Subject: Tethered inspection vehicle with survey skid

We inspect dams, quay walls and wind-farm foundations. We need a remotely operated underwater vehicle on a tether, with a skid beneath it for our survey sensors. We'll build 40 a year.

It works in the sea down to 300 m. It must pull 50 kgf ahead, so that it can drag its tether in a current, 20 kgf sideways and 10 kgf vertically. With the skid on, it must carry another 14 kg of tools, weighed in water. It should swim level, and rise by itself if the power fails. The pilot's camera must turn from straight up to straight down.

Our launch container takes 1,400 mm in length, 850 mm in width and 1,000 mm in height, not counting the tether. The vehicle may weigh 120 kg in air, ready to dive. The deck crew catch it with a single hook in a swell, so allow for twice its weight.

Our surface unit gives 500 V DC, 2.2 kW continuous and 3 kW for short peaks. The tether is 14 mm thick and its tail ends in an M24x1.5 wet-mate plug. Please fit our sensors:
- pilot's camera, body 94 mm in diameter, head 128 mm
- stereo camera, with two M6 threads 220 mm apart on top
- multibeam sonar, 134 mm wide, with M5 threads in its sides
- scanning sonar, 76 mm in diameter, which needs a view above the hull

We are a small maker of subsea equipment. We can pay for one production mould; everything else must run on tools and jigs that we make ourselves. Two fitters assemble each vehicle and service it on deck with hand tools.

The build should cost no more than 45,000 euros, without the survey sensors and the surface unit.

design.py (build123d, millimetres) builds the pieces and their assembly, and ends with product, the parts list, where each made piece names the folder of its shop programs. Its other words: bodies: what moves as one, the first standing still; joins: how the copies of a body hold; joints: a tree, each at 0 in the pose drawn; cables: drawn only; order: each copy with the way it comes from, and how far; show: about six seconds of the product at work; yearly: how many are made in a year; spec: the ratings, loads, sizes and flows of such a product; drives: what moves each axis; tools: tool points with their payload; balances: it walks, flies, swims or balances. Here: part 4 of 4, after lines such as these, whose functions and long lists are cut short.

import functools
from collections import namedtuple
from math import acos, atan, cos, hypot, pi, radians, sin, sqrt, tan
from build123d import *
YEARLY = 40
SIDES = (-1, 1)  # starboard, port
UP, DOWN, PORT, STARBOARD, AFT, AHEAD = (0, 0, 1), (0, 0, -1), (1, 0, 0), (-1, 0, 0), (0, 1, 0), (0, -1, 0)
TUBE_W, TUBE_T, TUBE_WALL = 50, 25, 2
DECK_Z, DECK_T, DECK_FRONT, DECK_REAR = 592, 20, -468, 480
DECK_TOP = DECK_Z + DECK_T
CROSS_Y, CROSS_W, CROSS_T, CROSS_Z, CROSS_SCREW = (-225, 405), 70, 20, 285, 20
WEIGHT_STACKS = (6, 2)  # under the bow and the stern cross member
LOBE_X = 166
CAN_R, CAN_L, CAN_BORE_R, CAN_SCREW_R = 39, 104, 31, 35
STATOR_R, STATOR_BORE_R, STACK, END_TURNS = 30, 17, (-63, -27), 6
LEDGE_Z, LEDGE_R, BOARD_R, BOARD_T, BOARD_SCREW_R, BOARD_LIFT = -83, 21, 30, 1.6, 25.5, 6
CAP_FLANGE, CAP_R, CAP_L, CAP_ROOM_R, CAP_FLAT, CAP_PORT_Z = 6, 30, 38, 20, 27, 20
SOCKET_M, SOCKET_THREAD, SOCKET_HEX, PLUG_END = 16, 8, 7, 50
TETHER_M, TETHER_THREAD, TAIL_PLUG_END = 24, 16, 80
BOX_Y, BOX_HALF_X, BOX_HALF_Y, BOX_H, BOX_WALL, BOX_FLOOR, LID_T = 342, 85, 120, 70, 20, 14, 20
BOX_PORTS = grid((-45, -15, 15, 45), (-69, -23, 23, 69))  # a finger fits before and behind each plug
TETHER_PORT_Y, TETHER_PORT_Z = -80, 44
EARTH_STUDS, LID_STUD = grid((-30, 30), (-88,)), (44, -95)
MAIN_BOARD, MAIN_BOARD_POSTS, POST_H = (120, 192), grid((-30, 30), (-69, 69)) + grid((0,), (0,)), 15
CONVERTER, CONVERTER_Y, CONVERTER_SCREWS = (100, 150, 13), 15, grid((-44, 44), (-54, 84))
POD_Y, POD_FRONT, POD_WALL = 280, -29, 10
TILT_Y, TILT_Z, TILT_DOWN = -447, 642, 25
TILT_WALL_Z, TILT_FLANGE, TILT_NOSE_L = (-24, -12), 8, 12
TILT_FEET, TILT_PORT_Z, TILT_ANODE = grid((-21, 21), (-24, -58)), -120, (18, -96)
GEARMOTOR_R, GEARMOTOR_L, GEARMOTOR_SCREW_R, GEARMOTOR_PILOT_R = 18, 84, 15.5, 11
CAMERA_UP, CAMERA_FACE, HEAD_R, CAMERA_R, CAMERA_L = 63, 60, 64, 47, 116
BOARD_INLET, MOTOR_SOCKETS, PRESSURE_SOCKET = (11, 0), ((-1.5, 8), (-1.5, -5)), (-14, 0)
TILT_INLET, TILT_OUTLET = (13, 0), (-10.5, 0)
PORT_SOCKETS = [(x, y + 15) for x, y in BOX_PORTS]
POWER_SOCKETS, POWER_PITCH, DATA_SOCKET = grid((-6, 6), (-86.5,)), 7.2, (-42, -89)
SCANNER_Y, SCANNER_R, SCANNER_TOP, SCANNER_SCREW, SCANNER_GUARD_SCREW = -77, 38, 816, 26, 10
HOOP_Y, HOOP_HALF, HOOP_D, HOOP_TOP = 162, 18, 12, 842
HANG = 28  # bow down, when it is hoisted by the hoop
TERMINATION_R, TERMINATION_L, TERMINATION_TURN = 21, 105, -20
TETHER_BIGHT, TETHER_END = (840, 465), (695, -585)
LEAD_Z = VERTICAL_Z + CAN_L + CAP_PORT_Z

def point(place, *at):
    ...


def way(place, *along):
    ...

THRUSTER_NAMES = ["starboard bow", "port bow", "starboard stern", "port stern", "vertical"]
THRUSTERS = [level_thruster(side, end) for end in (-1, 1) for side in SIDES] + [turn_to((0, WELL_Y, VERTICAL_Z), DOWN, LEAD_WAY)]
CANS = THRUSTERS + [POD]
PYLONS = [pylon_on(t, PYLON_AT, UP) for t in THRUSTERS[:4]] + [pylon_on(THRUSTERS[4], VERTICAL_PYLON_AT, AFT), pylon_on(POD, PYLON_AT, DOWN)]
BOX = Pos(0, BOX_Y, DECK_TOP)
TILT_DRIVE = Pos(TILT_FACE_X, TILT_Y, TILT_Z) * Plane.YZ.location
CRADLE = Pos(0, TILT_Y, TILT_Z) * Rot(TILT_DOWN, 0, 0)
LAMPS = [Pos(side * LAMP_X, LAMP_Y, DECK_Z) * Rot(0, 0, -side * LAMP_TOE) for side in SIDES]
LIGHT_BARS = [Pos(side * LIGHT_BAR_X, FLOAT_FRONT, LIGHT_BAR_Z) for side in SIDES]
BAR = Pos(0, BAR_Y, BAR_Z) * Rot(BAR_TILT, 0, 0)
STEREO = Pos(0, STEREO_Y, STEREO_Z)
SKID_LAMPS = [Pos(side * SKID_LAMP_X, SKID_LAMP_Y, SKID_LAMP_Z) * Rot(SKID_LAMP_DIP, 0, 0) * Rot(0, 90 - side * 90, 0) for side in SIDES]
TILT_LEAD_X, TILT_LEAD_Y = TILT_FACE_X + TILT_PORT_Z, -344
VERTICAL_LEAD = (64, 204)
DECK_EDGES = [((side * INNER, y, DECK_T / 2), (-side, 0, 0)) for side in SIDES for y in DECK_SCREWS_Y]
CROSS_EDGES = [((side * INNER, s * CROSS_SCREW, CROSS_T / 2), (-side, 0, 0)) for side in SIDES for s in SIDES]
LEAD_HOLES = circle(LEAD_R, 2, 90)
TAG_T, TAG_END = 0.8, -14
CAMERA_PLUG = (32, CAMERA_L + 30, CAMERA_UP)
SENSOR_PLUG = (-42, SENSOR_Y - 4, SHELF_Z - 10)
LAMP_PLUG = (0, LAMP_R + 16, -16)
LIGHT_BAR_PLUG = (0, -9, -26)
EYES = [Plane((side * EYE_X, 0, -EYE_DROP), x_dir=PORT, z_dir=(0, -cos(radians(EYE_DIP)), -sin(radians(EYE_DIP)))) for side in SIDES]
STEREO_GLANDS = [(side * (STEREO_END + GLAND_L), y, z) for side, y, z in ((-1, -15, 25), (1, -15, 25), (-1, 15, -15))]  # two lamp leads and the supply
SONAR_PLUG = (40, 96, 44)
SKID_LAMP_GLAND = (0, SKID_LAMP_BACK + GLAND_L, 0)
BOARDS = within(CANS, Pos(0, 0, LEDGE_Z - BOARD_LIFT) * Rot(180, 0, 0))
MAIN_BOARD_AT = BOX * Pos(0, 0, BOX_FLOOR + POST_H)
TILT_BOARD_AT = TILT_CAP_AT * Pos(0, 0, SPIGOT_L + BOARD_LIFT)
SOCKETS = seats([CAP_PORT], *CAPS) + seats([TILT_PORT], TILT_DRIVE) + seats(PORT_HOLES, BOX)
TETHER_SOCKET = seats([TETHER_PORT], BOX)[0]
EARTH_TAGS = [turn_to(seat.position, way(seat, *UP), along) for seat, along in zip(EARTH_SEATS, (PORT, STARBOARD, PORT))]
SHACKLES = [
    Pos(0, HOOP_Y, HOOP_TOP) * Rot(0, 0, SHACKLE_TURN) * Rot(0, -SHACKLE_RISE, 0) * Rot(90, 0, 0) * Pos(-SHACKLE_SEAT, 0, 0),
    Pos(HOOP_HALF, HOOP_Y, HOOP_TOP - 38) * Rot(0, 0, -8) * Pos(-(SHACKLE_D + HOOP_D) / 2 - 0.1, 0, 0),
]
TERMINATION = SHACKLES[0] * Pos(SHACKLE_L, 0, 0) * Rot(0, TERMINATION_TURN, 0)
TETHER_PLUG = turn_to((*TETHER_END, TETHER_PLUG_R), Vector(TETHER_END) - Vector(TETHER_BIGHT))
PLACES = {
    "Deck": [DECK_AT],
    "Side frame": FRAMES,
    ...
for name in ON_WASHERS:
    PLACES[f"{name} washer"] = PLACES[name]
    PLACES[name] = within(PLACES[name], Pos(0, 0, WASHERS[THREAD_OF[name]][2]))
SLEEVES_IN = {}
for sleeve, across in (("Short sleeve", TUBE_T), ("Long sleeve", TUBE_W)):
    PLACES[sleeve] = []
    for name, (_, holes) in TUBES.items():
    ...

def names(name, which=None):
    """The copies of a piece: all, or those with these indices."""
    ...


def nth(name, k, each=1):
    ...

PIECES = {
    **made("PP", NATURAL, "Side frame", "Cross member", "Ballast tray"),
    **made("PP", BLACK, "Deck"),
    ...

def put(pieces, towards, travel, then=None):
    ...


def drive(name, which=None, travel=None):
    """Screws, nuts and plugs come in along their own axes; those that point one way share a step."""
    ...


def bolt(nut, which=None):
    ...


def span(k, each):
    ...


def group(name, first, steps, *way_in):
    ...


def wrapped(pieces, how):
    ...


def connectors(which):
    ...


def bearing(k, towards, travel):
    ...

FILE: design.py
def close_can(k, board):
    """The board, end cap, connector and anode that thrusters and navigation pod share. The socket's lead is plugged in before the cap goes home."""
    back = way(CANS[k], *DOWN)
    cap = group(f"cap {k + 1}", nth("End cap", k), put(nth("Can O-ring", k), way(CANS[k], *UP), 10) + drive("Socket", [k]), back, 20)
    steps = drive("Short spacer", span(k, 3), 30) + put([board], back, 30) + drive("Board screw", span(k, 3), 30)
    return steps + cap + drive("Cap screw", span(k, 4), 50) + drive("Plug", [k]) + drive("Anode", [k])


def pylon(k, towards):
    return group(f"pylon {k + 1}", nth("Pylon", k), drive("Anode", [len(CANS) + 3 + k]), towards, 30)


def clamp(k):
    return put(nth("Pylon cap", k), way(PYLONS[k], *AHEAD), 42) + drive("Clamp screw", span(k, 2))


def build_thruster(k, towards, travel, mount=()):
    out, back = way(THRUSTERS[k], *UP), way(THRUSTERS[k], *DOWN)
    steps = put(nth("Stator", k), out, 75)
    steps += group(f"rotor {k + 1}", nth("Motor shaft", k), put(nth("Rotor", k), out, 110) + bearing(2 * k, back, 12) + bearing(2 * k + 1, out, 66), out, 85)
    steps += put(nth("Bearing carrier", k), out, 66) + put(nth("Inner magnet ring", k), out, 32)
    steps += group(f"cup {k + 1}", nth("Barrier cup", k), put(nth("Can O-ring", len(CANS) + k), back, 10), out, 56)
    nozzle = group(f"nozzle {k + 1}", nth("Nozzle", k), put(nth("Nozzle spider", k), back, 20) + drive("Spider screw", span(k, 4), 30), out, 95)
    steps += close_can(k, f"Driver board-{k + 1}") + nozzle + drive("Nozzle screw", span(k, 4), 95)
    hub = put(nth("Propeller bush", 2 * k), back, 50) + put(nth("Propeller bush", 2 * k + 1), out, 16) + put(nth("Outer magnet ring", k), back, 32)
    steps += put(nth("Pin sleeve", k), out, 40) + group(f"propeller {k + 1}", nth("Propeller", k), hub, out, 75)
    steps += put(nth("Thrust washer", k), out, 10) + put(nth("Propeller guard", k), out, 12) + drive("Pin screw", [k]) + drive("Guard screw", span(k, 4))
    return group(f"{THRUSTER_NAMES[k]} thruster", nth("Thruster housing", k), [*steps, *mount], towards, travel)


def build_lift_point():
    steps = drive("Lift sleeve", travel=45) + [step for k, side in enumerate(SIDES) for step in put(nth("Lift beam end", k), (side, 0, 0), 10)]
    steps += put(["Lift bracket-1"], UP, 10) + put(["Lift plate-1"], UP, 10) + drive("Anode", [len(CANS) + 2])
    return group("lift point", ["Lift beam-1"], steps, UP, 20)


def build_junction_box():
    steps = connectors(range(len(CANS) + 1, len(SOCKETS))) + drive("Tether socket") + drive("Tail plug") + drive("Anode", [len(CANS)])
    steps += drive("Earth tag", (0, 1), 60) + drive("Earth screw", (0, 1), 66)
    steps += drive("Board spacer", travel=70) + put(["Distribution board-1"], UP, 50) + drive("Board screw", range(20, 25), 50)
    steps += put(["Lid O-ring-1"], UP, 10) + group("lid", ["Junction lid-1"], put(["Converter-1"], DOWN, 10) + drive("Converter screw") + drive("Earth tag", [2]) + drive("Earth screw", [2]), UP, 30) + drive("Lid screw")
    return group("junction box", ["Junction box-1"], steps, UP, 70) + drive("Box screw")


def build_tilt():
    shaft = group("tilt shaft", ["Tilt shaft-1"], wrapped(names("Shaft O-ring"), "opened"), PORT, 36)
    nose = put(["Tilt O-ring-1"], STARBOARD, 12) + bearing(10, STARBOARD, 12) + shaft + put(["Circlip-1"], STARBOARD, 12)
    cap = put(["Tilt O-ring-2"], PORT, 10) + drive("Short spacer", (18, 19)) + put(["Tilt board-1"], PORT, 10) + drive("Board screw", (18, 19))
    steps = put(["Gearmotor-1", "Gearmotor output-1"], STARBOARD, 140) + drive("Gearmotor screw", travel=36) + group("tilt nose", ["Tilt nose-1"], nose, PORT, 28)
    steps += connectors([len(CANS)]) + group("tilt cap", ["Tilt cap-1"], cap, STARBOARD, 22) + drive("Tilt cover screw") + drive("Anode", [len(CANS) + 1])
    steps += put(["Camera cradle-1"], PORT, 12) + drive("Cradle screw") + put(["Motion sensor-1", "Sensor connector-1"], way(CRADLE, *UP), 20) + drive("Sensor screw") + wrapped(names("Sensor tie"), "tied")
    return group("tilt drive", ["Tilt housing-1"], steps, UP, 60) + drive("Deck screw", range(4)) + put(["Pivot block-1"], PORT, 12) + drive("Pivot screw")


def build_floor():
    pod = group("navigation pod", ["Pod can-1"], drive("Pressure sensor") + close_can(5, "Navigation board-1"), UP, 50)
    steps = put(names("Cross member"), UP, 10) + bolt("Tray nut") + put(names("Barrel nut")[len(DECK_EDGES) :], UP, 25)
    steps += drive("Weight bolt") + drive("Stern weight bolt") + [step for k in range(sum(WEIGHT_STACKS)) for step in put(nth("Trim weight", k, 2), DOWN, 95)] + drive("Weight nut") + drive("Stern weight nut")
    steps += pylon(5, UP) + drive("Pod screw") + pod + clamp(5)
    return group("floor", ["Ballast tray-1"], steps, DOWN, 60)


def sleeved(name, k):
    return [step for sleeve, which in SLEEVES_IN[name, k].items() for step in drive(sleeve, which, TUBE_W)]


def tubes(name, towards, travel, which=None):
    return [step for k in which or range(len(PLACES[name])) for step in group(f"{name.lower()} {k + 1}", nth(name, k), sleeved(name, k), towards, travel)]


def build_skid():
    steps = put(["Foot-2"], UP, 10) + tubes("Low rail", UP, 10) + bolt("Foot nut") + tubes("Post", UP, 60)
    steps += tubes("Top rail", UP, 60) + bolt("Post nut") + drive("Rivet nut") + drive("Rail anode") + put(["Skid brace-1"], UP, 45) + drive("Brace screw")
    for k, side in enumerate(SIDES):
        steps += put(nth("Skid lamp", k) + nth("Skid lamp lens", k), (-side, 0, 0), 10)
    steps += drive("Skid lamp screw") + put(names("Bar bracket") + names("Beam bracket"), UP, 10) + bolt("Bracket nut")
    stereo = [step for k, eye in enumerate(EYES) for step in put(nth("Stereo port", k), eye.z_dir, 16)] + drive("Port screw", range(12)) + tubes("Camera beam", UP, 10) + drive("Stereo screw")
    steps += group("stereo camera", ["Stereo camera-1"], stereo, AHEAD, 70, (0, 0, 220))
    sonar = sleeved("Sonar bar", 0) + put(["Sonar bracket-1"], way(BAR, *UP), 10) + bolt("Ear nut") + put(["Sonar body-1", "Sonar head-1", "Sonar window-1"], way(BAR, *UP), 70) + drive("Cheek screw") + drive("Port screw", (12, 13))
    steps += group("multibeam", ["Sonar bar-1"], sonar + wrapped(names("Bar tie"), "tied"), way(BAR, *UP), 30) + drive("Bar bolt") + drive("Bar nut", span(1, 4))
    for k, side in enumerate(SIDES):
        steps += put(nth("Bar nut", k, 2), way(BAR, *DOWN), 12, (side * 30, 0, 0))
    return group("skid", ["Foot-1"], steps, DOWN, 170)


ORDER = [{"put": ["Deck-1"]}] + put(names("Barrel nut")[: len(DECK_EDGES)], UP, 25) + drive("Deck insert")
ORDER += [step for k in range(4) for step in pylon(k, DOWN)] + drive("Pylon screw")
ORDER += build_lift_point() + build_thruster(4, UP, 250, pylon(4, AFT) + clamp(4)) + drive("Web screw")
ORDER += put(names("Jam nut"), AFT, 40) + put(["Lift hoop-1"], UP, 215) + drive("Hoop nut", travel=25)  # the jam nuts are run up the legs as these go down
ORDER += build_junction_box() + build_tilt() + put(names("Lead hook"), DOWN, 10) + drive("Hook screw")
for k in range(4):
    ORDER += build_thruster(k, DOWN, 50) + clamp(k)
ORDER += group("floats", ["Float-1"], drive("Float insert", travel=22) + drive("Lobe screw") + put(names("Top float") + ["Transom-1"], UP, 10), UP, 260)
ORDER += put(names("Bow pillar") + names("Stern pillar"), UP, 155) + drive("Pillar screw")
ORDER += group("scanner", ["Scanning sonar-1"], put(["Scanner guard-1"], UP, 65) + drive("Scanner guard screw"), UP, 175) + drive("Deck screw", (4, 5))
for k in range(2):
    ORDER += put(nth("Light bar", k) + nth("Light lens", k), AHEAD, 15)
    lamp = put(nth("Lamp spacer", k), UP, 10) + drive("Lamp screw", span(k, 2))
    ORDER += group(f"lamp {k + 1}", [f"Lamp {part}-{k + 1}" for part in ("body", "globe", "band", "clamp", "ring")], lamp, DOWN, 20)
ORDER += drive("Lamp tab screw") + drive("Light bar screw") + put(["Side frame-1"], STARBOARD, 40) + drive("Frame screw", range(4)) + build_floor() + drive("Frame screw", range(4, 8))
ORDER += put(["Tie rod-1"], PORT, 15) + drive("Rod screw", [0]) + put(["Side frame-2"], PORT, 40) + drive("Frame screw", range(8, 16)) + drive("Rod screw", [1]) + drive("Float screw") + drive("Lift screw")
ORDER += put(["Camera-1", "Camera port-1"], way(CRADLE, *AHEAD), 200) + wrapped(names("Camera clip"), "opened")
ORDER += put(["Cover-1"], UP, 190) + drive("Cover knob", travel=30)
ORDER += put(["Shackle-1"], way(SHACKLES[0], -1, 0, 0), 50) + put(["Tether termination-1"], way(TERMINATION, *PORT), 25) + put(["Shackle pin-1"], way(SHACKLES[0], *AFT), 36)
ORDER += [{"put": ["Shackle-2"], "turn": {"at": (HOOP_HALF, HOOP_Y, 0), "axis": UP, "angle": 98}, "from": AHEAD, "travel": 48}]
ORDER += put(["Shackle pin-2"], way(SHACKLES[1], *AFT), 36)
for k, side in enumerate(SIDES):
    ORDER += group(f"side block {k + 1}", nth("Side block", k), drive("Block insert", span(k, 2), 22), (side, 0, 0), 15)
    ORDER += put(nth("Block strap", k, 2), DOWN, 20, (side * 130, 0, 0))
ORDER += drive("Strap screw") + drive("Block screw") + wrapped(names("Block tie"), "tied") + build_skid()
for k, side in enumerate(SIDES):
    ORDER += tubes("Tie rail", (side, 0, 0), 15, [k])
ORDER += bolt("Tie nut") + wrapped(names("Lashing") + names("Rail lashing"), "tied") + put(["Tether plug-1"], UP, 40)

# Each thruster and the navigation pod is gripped between a pylon and its cap, by two screws at 2 N m across a gap of 2 mm.
JOINS = []
for k in range(1, 6):
    JOINS += [[f"{a}-{k}", f"{b}-{k}", "glue"] for a, b in (("Stator", "Thruster housing"), ("Rotor", "Motor shaft"), ("Inner magnet ring", "Motor shaft"), ("Outer magnet ring", "Propeller"))]
    JOINS += [[f"Inner magnet ring-{k}", f"Outer magnet ring-{k}", "magnet"]]  # two rotors, each in its own bearings, that the field locks together through the barrier cup until 4.2 N m; one body
    JOINS += [[bush, f"Propeller-{k}", "press"] for bush in nth("Propeller bush", k - 1, 2)] + [[race, f"Motor shaft-{k}", "press"] for race in nth("Bearing inner ring", k - 1, 2)]
    JOINS += [[f"Bearing outer ring-{2 * k - 1}", f"Thruster housing-{k}", "glue"]]
JOINS += [["Bearing inner ring-11", "Tilt shaft-1", "press"], ["Sensor connector-1", "Motion sensor-1", "glue"]]
JOINS += [[lens, bar, "glue"] for lens, bar in zip(names("Light lens"), names("Light bar"))]
JOINS += [[nut, f"Top rail-{k + 1}", "crimp"] for k in range(2) for nut in nth("Rivet nut", k, 2) + nth("Rivet nut", k + 2, 2)]
# The knurls cut through the anodising, so sleeves and bolts bond every tube of the skid to the anodes on its top rails
JOINS += [[piece, f"{name}-{k + 1}", "press"] for (name, k), sleeves in SLEEVES_IN.items() for sleeve, which in sleeves.items() for piece in names(sleeve, which)]
JOINS += [[nut, plate, "press"] for nut, plate in zip(names("Barrel nut"), ["Deck-1"] * len(DECK_EDGES) + [member for member in names("Cross member") for _ in CROSS_EDGES])]
JOINS += [[piece, "Lift beam-1", "weld"] for piece in names("Lift beam end") + names("Lift sleeve") + ["Lift bracket-1"]] + [["Lift plate-1", "Lift bracket-1", "weld"]]
JOINS += [[insert, f"Side block-{k + 1}", "glue"] for k in range(2) for insert in nth("Block insert", k, 2)]
JOINS += [[piece, "Float-1", "glue"] for piece in names("Float insert") + names("Top float") + ["Transom-1"]]
JOINS += [[clip, piece, "clamp"] for clip in names("Camera clip") for piece in ("Camera-1", "Camera cradle-1")]
JOINS += [[tie, f"{piece}-{k + 1}", "tie"] for k in range(2) for piece in ("Side block", "Side frame") for tie in nth("Block tie", k, 3)]
JOINS += [[f"{tie}-{k}", f"Side frame-{k}", "tie"] for tie in ("Lashing", "Rail lashing") for k in (1, 2)] + [[tie, "Sonar bar-1", "tie"] for tie in names("Bar tie")]
JOINS += [[tie, "Sensor connector-1", "tie"] for tie in names("Sensor tie")]
JOINS += [[shackle, "Lift hoop-1", "linked"] for shackle in names("Shackle")] + [["Tether termination-1", "Shackle pin-1", "linked"]]


# Leads


def lead(d, corners, finish="black rubber", tilting=0):
    """A cable along straight runs and round bends; so many of its last corners tilt with the camera."""
    points, through = [Vector(c) for c in corners], []
    for k, p in enumerate(points):
        ways = [(b - a).normalized() for a, b in zip(points[max(k - 1, 0) :], points[max(k, 1) : k + 2])]
        back = max(LEAD_BEND * d * tan(radians(ways[0].get_angle(ways[-1]) / 2)), d) * (len(ways) - 1)
        body = "camera" if k >= len(points) - tilting else "vehicle"
        through += [[body, [round(v, 2) for v in p + along * (back * s)], [round(v, 4) for v in along]] for along, s in zip(ways, SIDES)]
    return {"d": d, "finish": finish, "through": through}


def on(place, *corners):
    return [point(place, *c) for c in corners]


FIRST_LEVEL = DECK_TOP - PLUG_END - 28


def from_box(column, row, ahead):
    """Down from a plug under the junction box, and ahead at the level of its row."""
    x, y = BOX_PORTS[4 * row + column]
    level = FIRST_LEVEL - 12 * row
    return [(x, BOX_Y + y, DECK_TOP - PLUG_END), (x, BOX_Y + y, level), (x, ahead, level)]


def into_plug(k, straight):
    return on(SOCKETS[k], (0, 0, PLUG_END + straight), (0, 0, PLUG_END))


def along_tray(side):
    return [(side * 15, 150, 380), (side * 78, 100, CROSS_Z + CROSS_T + 7), (side * 78, -290, CROSS_Z + CROSS_T + 7)]


def over_pivot(side):
    """Hangs beside the camera and joins the cradle on the tilt axis, where it only twists."""
    fixed = [(124, 60, 570), (124, -120, 570), (88, -200, 570), (88, -390, 570), (88, TILT_Y, 546), (52, TILT_Y, 546), (52, TILT_Y, TILT_Z)]
    return [(side * x, y, z) for x, y, z in fixed] + on(CRADLE, (side * 8, 0, 0), (side * 8, 60, 0))


LEAD_BEND, POWER, SIGNAL, THIN = 3.3, 8, 6, 5  # radius in diameters; diameters
CABLES = []
for k, side in enumerate(SIDES):
    outer, inner = 3 * k, 1 + k
    CABLES += [
        lead(POWER, from_box(outer, 2, 160) + [(side * 132, 80, 514), (side * 132, -20, 500)] + into_plug(k, 50)),
        lead(POWER, from_box(outer, 3, 165) + [(side * 100, 72, 485)] + into_plug(2 + k, 30)),
        lead(SIGNAL, from_box(outer, 1, 160) + [(side * 150, 110, 550), (side * 256, 20, 576)] + on(LAMPS[k], Vector(LAMP_PLUG) + (0, 78, 0), LAMP_PLUG)),
        lead(SIGNAL, from_box(inner, 0, 135) + [(side * x, y, 578) for x, y in ((116, 75), (116, -120), (96, -200), (96, -345), (172, -440))] + on(LIGHT_BARS[k], Vector(LIGHT_BAR_PLUG) - (0, 0, 39), LIGHT_BAR_PLUG)),
        lead(THIN, on(STEREO, STEREO_GLANDS[k], (side * 212, *STEREO_GLANDS[k][1:])) + on(SKID_LAMPS[k], Vector(SKID_LAMP_GLAND) + (0, 18, 0), SKID_LAMP_GLAND)),
    ]
CABLES += [
    lead(POWER, from_box(3, 0, 0)[:2] + [(*VERTICAL_LEAD, FIRST_LEVEL), (*VERTICAL_LEAD, LEAD_Z)] + into_plug(4, 38)),
    lead(SIGNAL, from_box(1, 3, 270) + into_plug(5, 31)),
    lead(SIGNAL, from_box(0, 0, 170) + [(-150, 125, 562), (-266, 30, 566), (-266, -315, 566), (TILT_LEAD_X, TILT_LEAD_Y, 566)] + into_plug(6, 23)),
    lead(SIGNAL, from_box(2, 1, 135) + [(LOBE_X, 10, 550), (LOBE_X, SCANNER_Y, 550), (LOBE_X, SCANNER_Y, DECK_Z)]),
    lead(THIN, from_box(2, 2, 135) + over_pivot(1) + on(CRADLE, (CAMERA_PLUG[0], CAMERA_PLUG[1] + 19, 0), Vector(CAMERA_PLUG) + (0, 19, 0), CAMERA_PLUG), tilting=5),
    lead(THIN, from_box(1, 1, 135) + over_pivot(-1) + on(CRADLE, (*SENSOR_PLUG[:2], 0), SENSOR_PLUG), "red rubber", tilting=4),
    lead(SIGNAL, from_box(2, 3, 150) + along_tray(1)[:2] + [(78, -255, CROSS_Z + CROSS_T + 7), (78, -305, 368), (78, -390, 368)] + on(BAR, Vector(SONAR_PLUG) + (0, 24, 0), SONAR_PLUG)),
    lead(POWER, from_box(1, 2, 150) + along_tray(-1) + [(-78, -290, 240), (-220, -300, 235)] + on(STEREO, (-220, *STEREO_GLANDS[2][1:]), STEREO_GLANDS[2])),
]

# The tether, its sleeve, and its tail from the termination to the junction box.
# Under the cover the tail lies in a bight that pays out 150 mm; the termination takes 70 when it stands upright.
SLEEVE = on(TERMINATION, (TERMINATION_L, 0, 0), (TERMINATION_L + 45, 0, 0)) + [(228, 335, 794), (250, 440, 780), (255, 510, 770)]
TAIL, TAIL_BIGHT = 11, [(0, 207, 772), (-45, 212, 716), (-55, 380, 716), (-170, 380, 735), (-210, BOX_Y + TETHER_PORT_Y, 735)]
CABLES += [
    lead(20, SLEEVE, "#2c2a28 rubber"),
    lead(14, SLEEVE[-1:] + [(260, 580, 760), (470, 640, 260), (*TETHER_BIGHT, 8), point(TETHER_PLUG, 0, 0, 0)], "#f0a818 rubber"),
    lead(TAIL, on(TERMINATION, (42, -TERMINATION_R - 3, 0), (42, -TERMINATION_R - 27, 0)) + TAIL_BIGHT + on(TETHER_SOCKET, (0, 0, TAIL_PLUG_END + 45), (0, 0, TAIL_PLUG_END)), "#e2641c rubber"),
]

# Wires inside the housings


def u_turn(board, below, hole, socket, height):
    """Up through a hole in the board, and down into a keyed socket."""
    return on(board, (*hole, -below), (*hole, height), (*socket, height), (*socket, BOARD_T))


def coil(radius, first, count, start, end):
    """A service loop of so many corners, six to a turn, from one height to another."""
    return [(radius * cos(radians(first + 60 * k)), radius * sin(radians(first + 60 * k)), start + (end - start) * k / (count - 1)) for k in range(count)]


# Every cap is plugged up while it is off: its lead has a loop of 100 mm or more, which coils up inside
SOCKET_IN, OVER_BOARD = (0, 0, -SOCKET_THREAD), CAN_L + CAP_PORT_Z + LEDGE_Z - BOARD_LIFT
CAP_LOOP = [(8, 0, OVER_BOARD), *coil(17.5, 120, 9, OVER_BOARD, OVER_BOARD - 10), (*BOARD_INLET, OVER_BOARD - 12), (*BOARD_INLET, BOARD_T)]
CABLES += [lead(2.5, on(socket, SOCKET_IN) + on(board, *CAP_LOOP)) for board, socket in zip(BOARDS, SOCKETS)]
CABLES += [lead(d, u_turn(board, STACK[0] - END_TURNS - LEDGE_Z + BOARD_LIFT, hole, socket, 17)) for board in BOARDS[:5] for d, hole, socket in zip((2, 2.5), LEAD_HOLES, MOTOR_SOCKETS)]
CABLES += [lead(2.2, u_turn(MAIN_BOARD_AT, BOX_FLOOR + POST_H - SOCKET_THREAD, hole, socket, 24)) for hole, socket in zip(BOX_PORTS, PORT_SOCKETS)]
CABLES += [lead(2, u_turn(BOARDS[5], POD_FRONT - POD_WALL - LEDGE_Z + BOARD_LIFT, (0, 0), PRESSURE_SOCKET, 16))]
MOTOR_BACK = TILT_WALL_Z[0] - GEARMOTOR_L
CABLES += [lead(2, on(SOCKETS[6], SOCKET_IN) + on(TILT_DRIVE, (12, 0, TILT_PORT_Z), *coil(18, 60, 9, TILT_PORT_Z, TILT_PORT_Z + 3), (*TILT_INLET, TILT_PORT_Z)) + on(TILT_BOARD_AT, (*TILT_INLET, BOARD_T)))]
for k in (-1, 0, 1):  # the motor's two wires and the potentiometer's loom
    x, y, z = TILT_OUTLET[0], 2.5 * k, MOTOR_BACK - 6.5 + 1.5 * k
    CABLES += [lead(1.4, on(TILT_DRIVE, (0, y, MOTOR_BACK), (0, y, z), *coil(14 + 1.5 * k, 0, 8, z, z - 2), (x, y, z - 4)) + on(TILT_BOARD_AT, (x, y, BOARD_T)))]

# All leads to the lid lie at its front edge, each with a bight: it opens like a book
CONVERTER_END, CONVERTER_Z = CONVERTER_Y - CONVERTER[1] / 2, BOX_H - CONVERTER[2] / 2
TETHER_IN, BESIDE_BOARD, TAG_IN = on(TETHER_SOCKET, (0, 0, -TETHER_THREAD)), MAIN_BOARD[0] / 2 + 2.4, [(TAG_END - 10, 0, 2), (TAG_END, 0, 2)]
CABLES += [
    lead(3, TETHER_IN + on(BOX, (-54, TETHER_PORT_Y, TETHER_PORT_Z), (-42, -94, 56), (-20, -94, 56), (-20, -74, CONVERTER_Z), (-20, CONVERTER_END, CONVERTER_Z)), "red rubber"),
    lead(3, TETHER_IN + on(BOX, (-58, TETHER_PORT_Y, TETHER_PORT_Z), (*DATA_SOCKET, TETHER_PORT_Z)) + on(MAIN_BOARD_AT, (*DATA_SOCKET, BOARD_T))),
    lead(2, TETHER_IN + on(BOX, (-BESIDE_BOARD, TETHER_PORT_Y, TETHER_PORT_Z), (-BESIDE_BOARD, TETHER_PORT_Y, BOX_FLOOR + 2)) + on(EARTH_TAGS[0], *TAG_IN), "#7fae2a rubber"),
    lead(2, on(EARTH_TAGS[1], *TAG_IN[::-1]) + on(BOX, (BESIDE_BOARD, TETHER_PORT_Y, BOX_FLOOR + 2), (BESIDE_BOARD, TETHER_PORT_Y, 42), (20, LID_STUD[1], 42)) + on(EARTH_TAGS[2], *TAG_IN), "#7fae2a rubber"),
]
for side, (x, y) in zip(SIDES, POWER_SOCKETS):
    for pole, finish in zip(SIDES, ("black rubber", "red rubber")):
        out, at = side * (40 - 4 * pole), y + pole * POWER_PITCH / 2
        CABLES += [lead(4.5, on(BOX, (out, CONVERTER_END, CONVERTER_Z), (out, at, CONVERTER_Z), (x, at, CONVERTER_Z)) + on(MAIN_BOARD_AT, (x, at, BOARD_T)), finish)]

PROPELLERS = [f"{name} propeller" for name in THRUSTER_NAMES]
TURNING = (("Motor shaft", 1), ("Rotor", 1), ("Inner magnet ring", 1), ("Bearing inner ring", 2), ("Outer magnet ring", 1), ("Propeller", 1), ("Propeller bush", 2))
TILTING = ("Camera cradle", "Camera", "Camera port", "Camera clip", "Motion sensor", "Sensor connector", "Sensor screw", "Sensor tie", "Tilt shaft", "Gearmotor output", "Shaft O-ring", "Circlip", "Cradle screw")
TILT_RANGE = [-90 - TILT_DOWN, 90 - TILT_DOWN]


def thrust(turns, tilt, seconds):
    return {"move": {**{name: 360 * n for name, n in zip(PROPELLERS, turns)}, "camera tilt": tilt}, "seconds": seconds}


product = {
    "name": "Inspection ROV with survey skid",
    "yearly": YEARLY,
    "pieces": PIECES,
    "bodies": {
        "vehicle": ["Deck-1"],
        **{body: [copy for name, each in TURNING for copy in nth(name, k, each)] for k, body in enumerate(PROPELLERS)},
        "camera": [copy for name in TILTING for copy in names(name)] + ["Bearing inner ring-11"],
    },
    "joins": JOINS,
    "joints": [{"name": body, "type": "hinge", "on": "vehicle", "moves": body, "at": point(t, 0, 0, 0), "axis": way(t, *UP)} for body, t in zip(PROPELLERS, THRUSTERS)]
    + [{"name": "camera tilt", "type": "hinge", "on": "vehicle", "moves": "camera", "at": (0, TILT_Y, TILT_Z), "axis": PORT, "range": TILT_RANGE}],
    # At 1350 rpm a propeller takes 1.7 N m and gives some 15 kgf in its nozzle: 50 kgf ahead and 29 sideways. Each driver limits its motor to 10.5 A, 3 N m; the magnets slip at 4.2.
    # The tilt drive holds by its gearing, and its range is set in its board.
    "drives": [{"joint": body, "by": nth("Stator", k) + nth("Rotor", k), "rated": 1.8, "peak": 3, "speed": 1350 * 6} for k, body in enumerate(PROPELLERS)]
    + [{"joint": "camera tilt", "by": ["Gearmotor-1", "Gearmotor output-1"], "rated": 8, "peak": 13, "speed": 30}],
    # The 14 kg is weight in water, in place of the trim weights: without them it has 16.9 kg of lift, skid and side blocks on
    "tools": [{"on": "Camera cradle-1", "at": point(CRADLE, 0, -CAMERA_FACE, CAMERA_UP), "payload_kg": 1}, {"on": "Ballast tray-1", "at": (0, 0, CROSS_Z), "payload_kg": 14}],
    "balances": True,
    # 500 V, 4 A and 6 A at peak: from the surface unit, down the tether and its tail, through a larger socket that no 48 V plug fits,
    #   to the converter under the junction box's lid; the tether's earth core ends on a stud in the box, and a lead bonds the lid to it.
    #   The breaker, the insulation monitor and the stop button are in the surface unit: they cut the 500 V, and with it every drive.
    # 48 V, 39 A and 50 A at peak, where the software holds it, of the converter's 66: by two pairs of leads to the distribution board. Each of its 16 ports has a
    #   fuse and one lead, and all but the lamps' a data pair. The bus is a star: isolated from the tether, with a transceiver to each port.
    #   Both ends of each of its leads have TVS diodes, beside the socket.
    #   five thrusters, 6.3 A and 10.5 A at peak, behind 12 A fuses and 20 A plugs: each has a driver board, which feeds the three phases,
    #   reads the Hall sensors, and measures and limits the current;
    #   tilt drive, 0.5 A: its board makes 24 V, drives the motor and reads the potentiometer;
    #   two halogen lamps, 1.6 A, and two light bars, 0.75 A: dimmed by the distribution board; full power only under water;
    #   navigation pod, 0.1 A: its board carries compass and gyro, and reads the pressure sensor;
    #   camera, motion sensor, both sonars and the stereo camera, 2.4 A in all; the stereo camera feeds the two skid lamps.
    # Each board makes its own 12 V, 5 V or 3.3 V for gate drivers, logic and sensors.
    "cables": CABLES,
    "order": ORDER,
    "show": [{"light": True, "seconds": 0.4}, thrust((0, 0, 0, 0, 3), TILT_RANGE[1], 1.3), thrust((3, 3, -3, -3, 4), -TILT_DOWN, 1.4), thrust((0, 6, -6, 0, 3), TILT_RANGE[0], 1.6), thrust((-3, 9, -3, -3, 0), 0, 1.5)],
    "spec": {
        "grams": 106000,
        "volts": 500,
        "watts": 2200,
        "ip": 68,  # to 300 m
        "loads": [
            {"on": "Lift hoop-1", "newtons": 2000, "way": UP},  # snatched by the tether while it swims level
            {"on": "Lift hoop-1", "newtons": 2200, "way": (0, sin(radians(HANG)), cos(radians(HANG))), "at": (0, HOOP_Y, HOOP_TOP)},  # lifted out in a swell
            {"on": "Lift hoop-1", "newtons": 490, "way": AFT, "at": (0, HOOP_Y, HOOP_TOP)},  # full thrust against the tether
            {"joint": "camera tilt", "newton_metres": 13},
        ],
    },
}
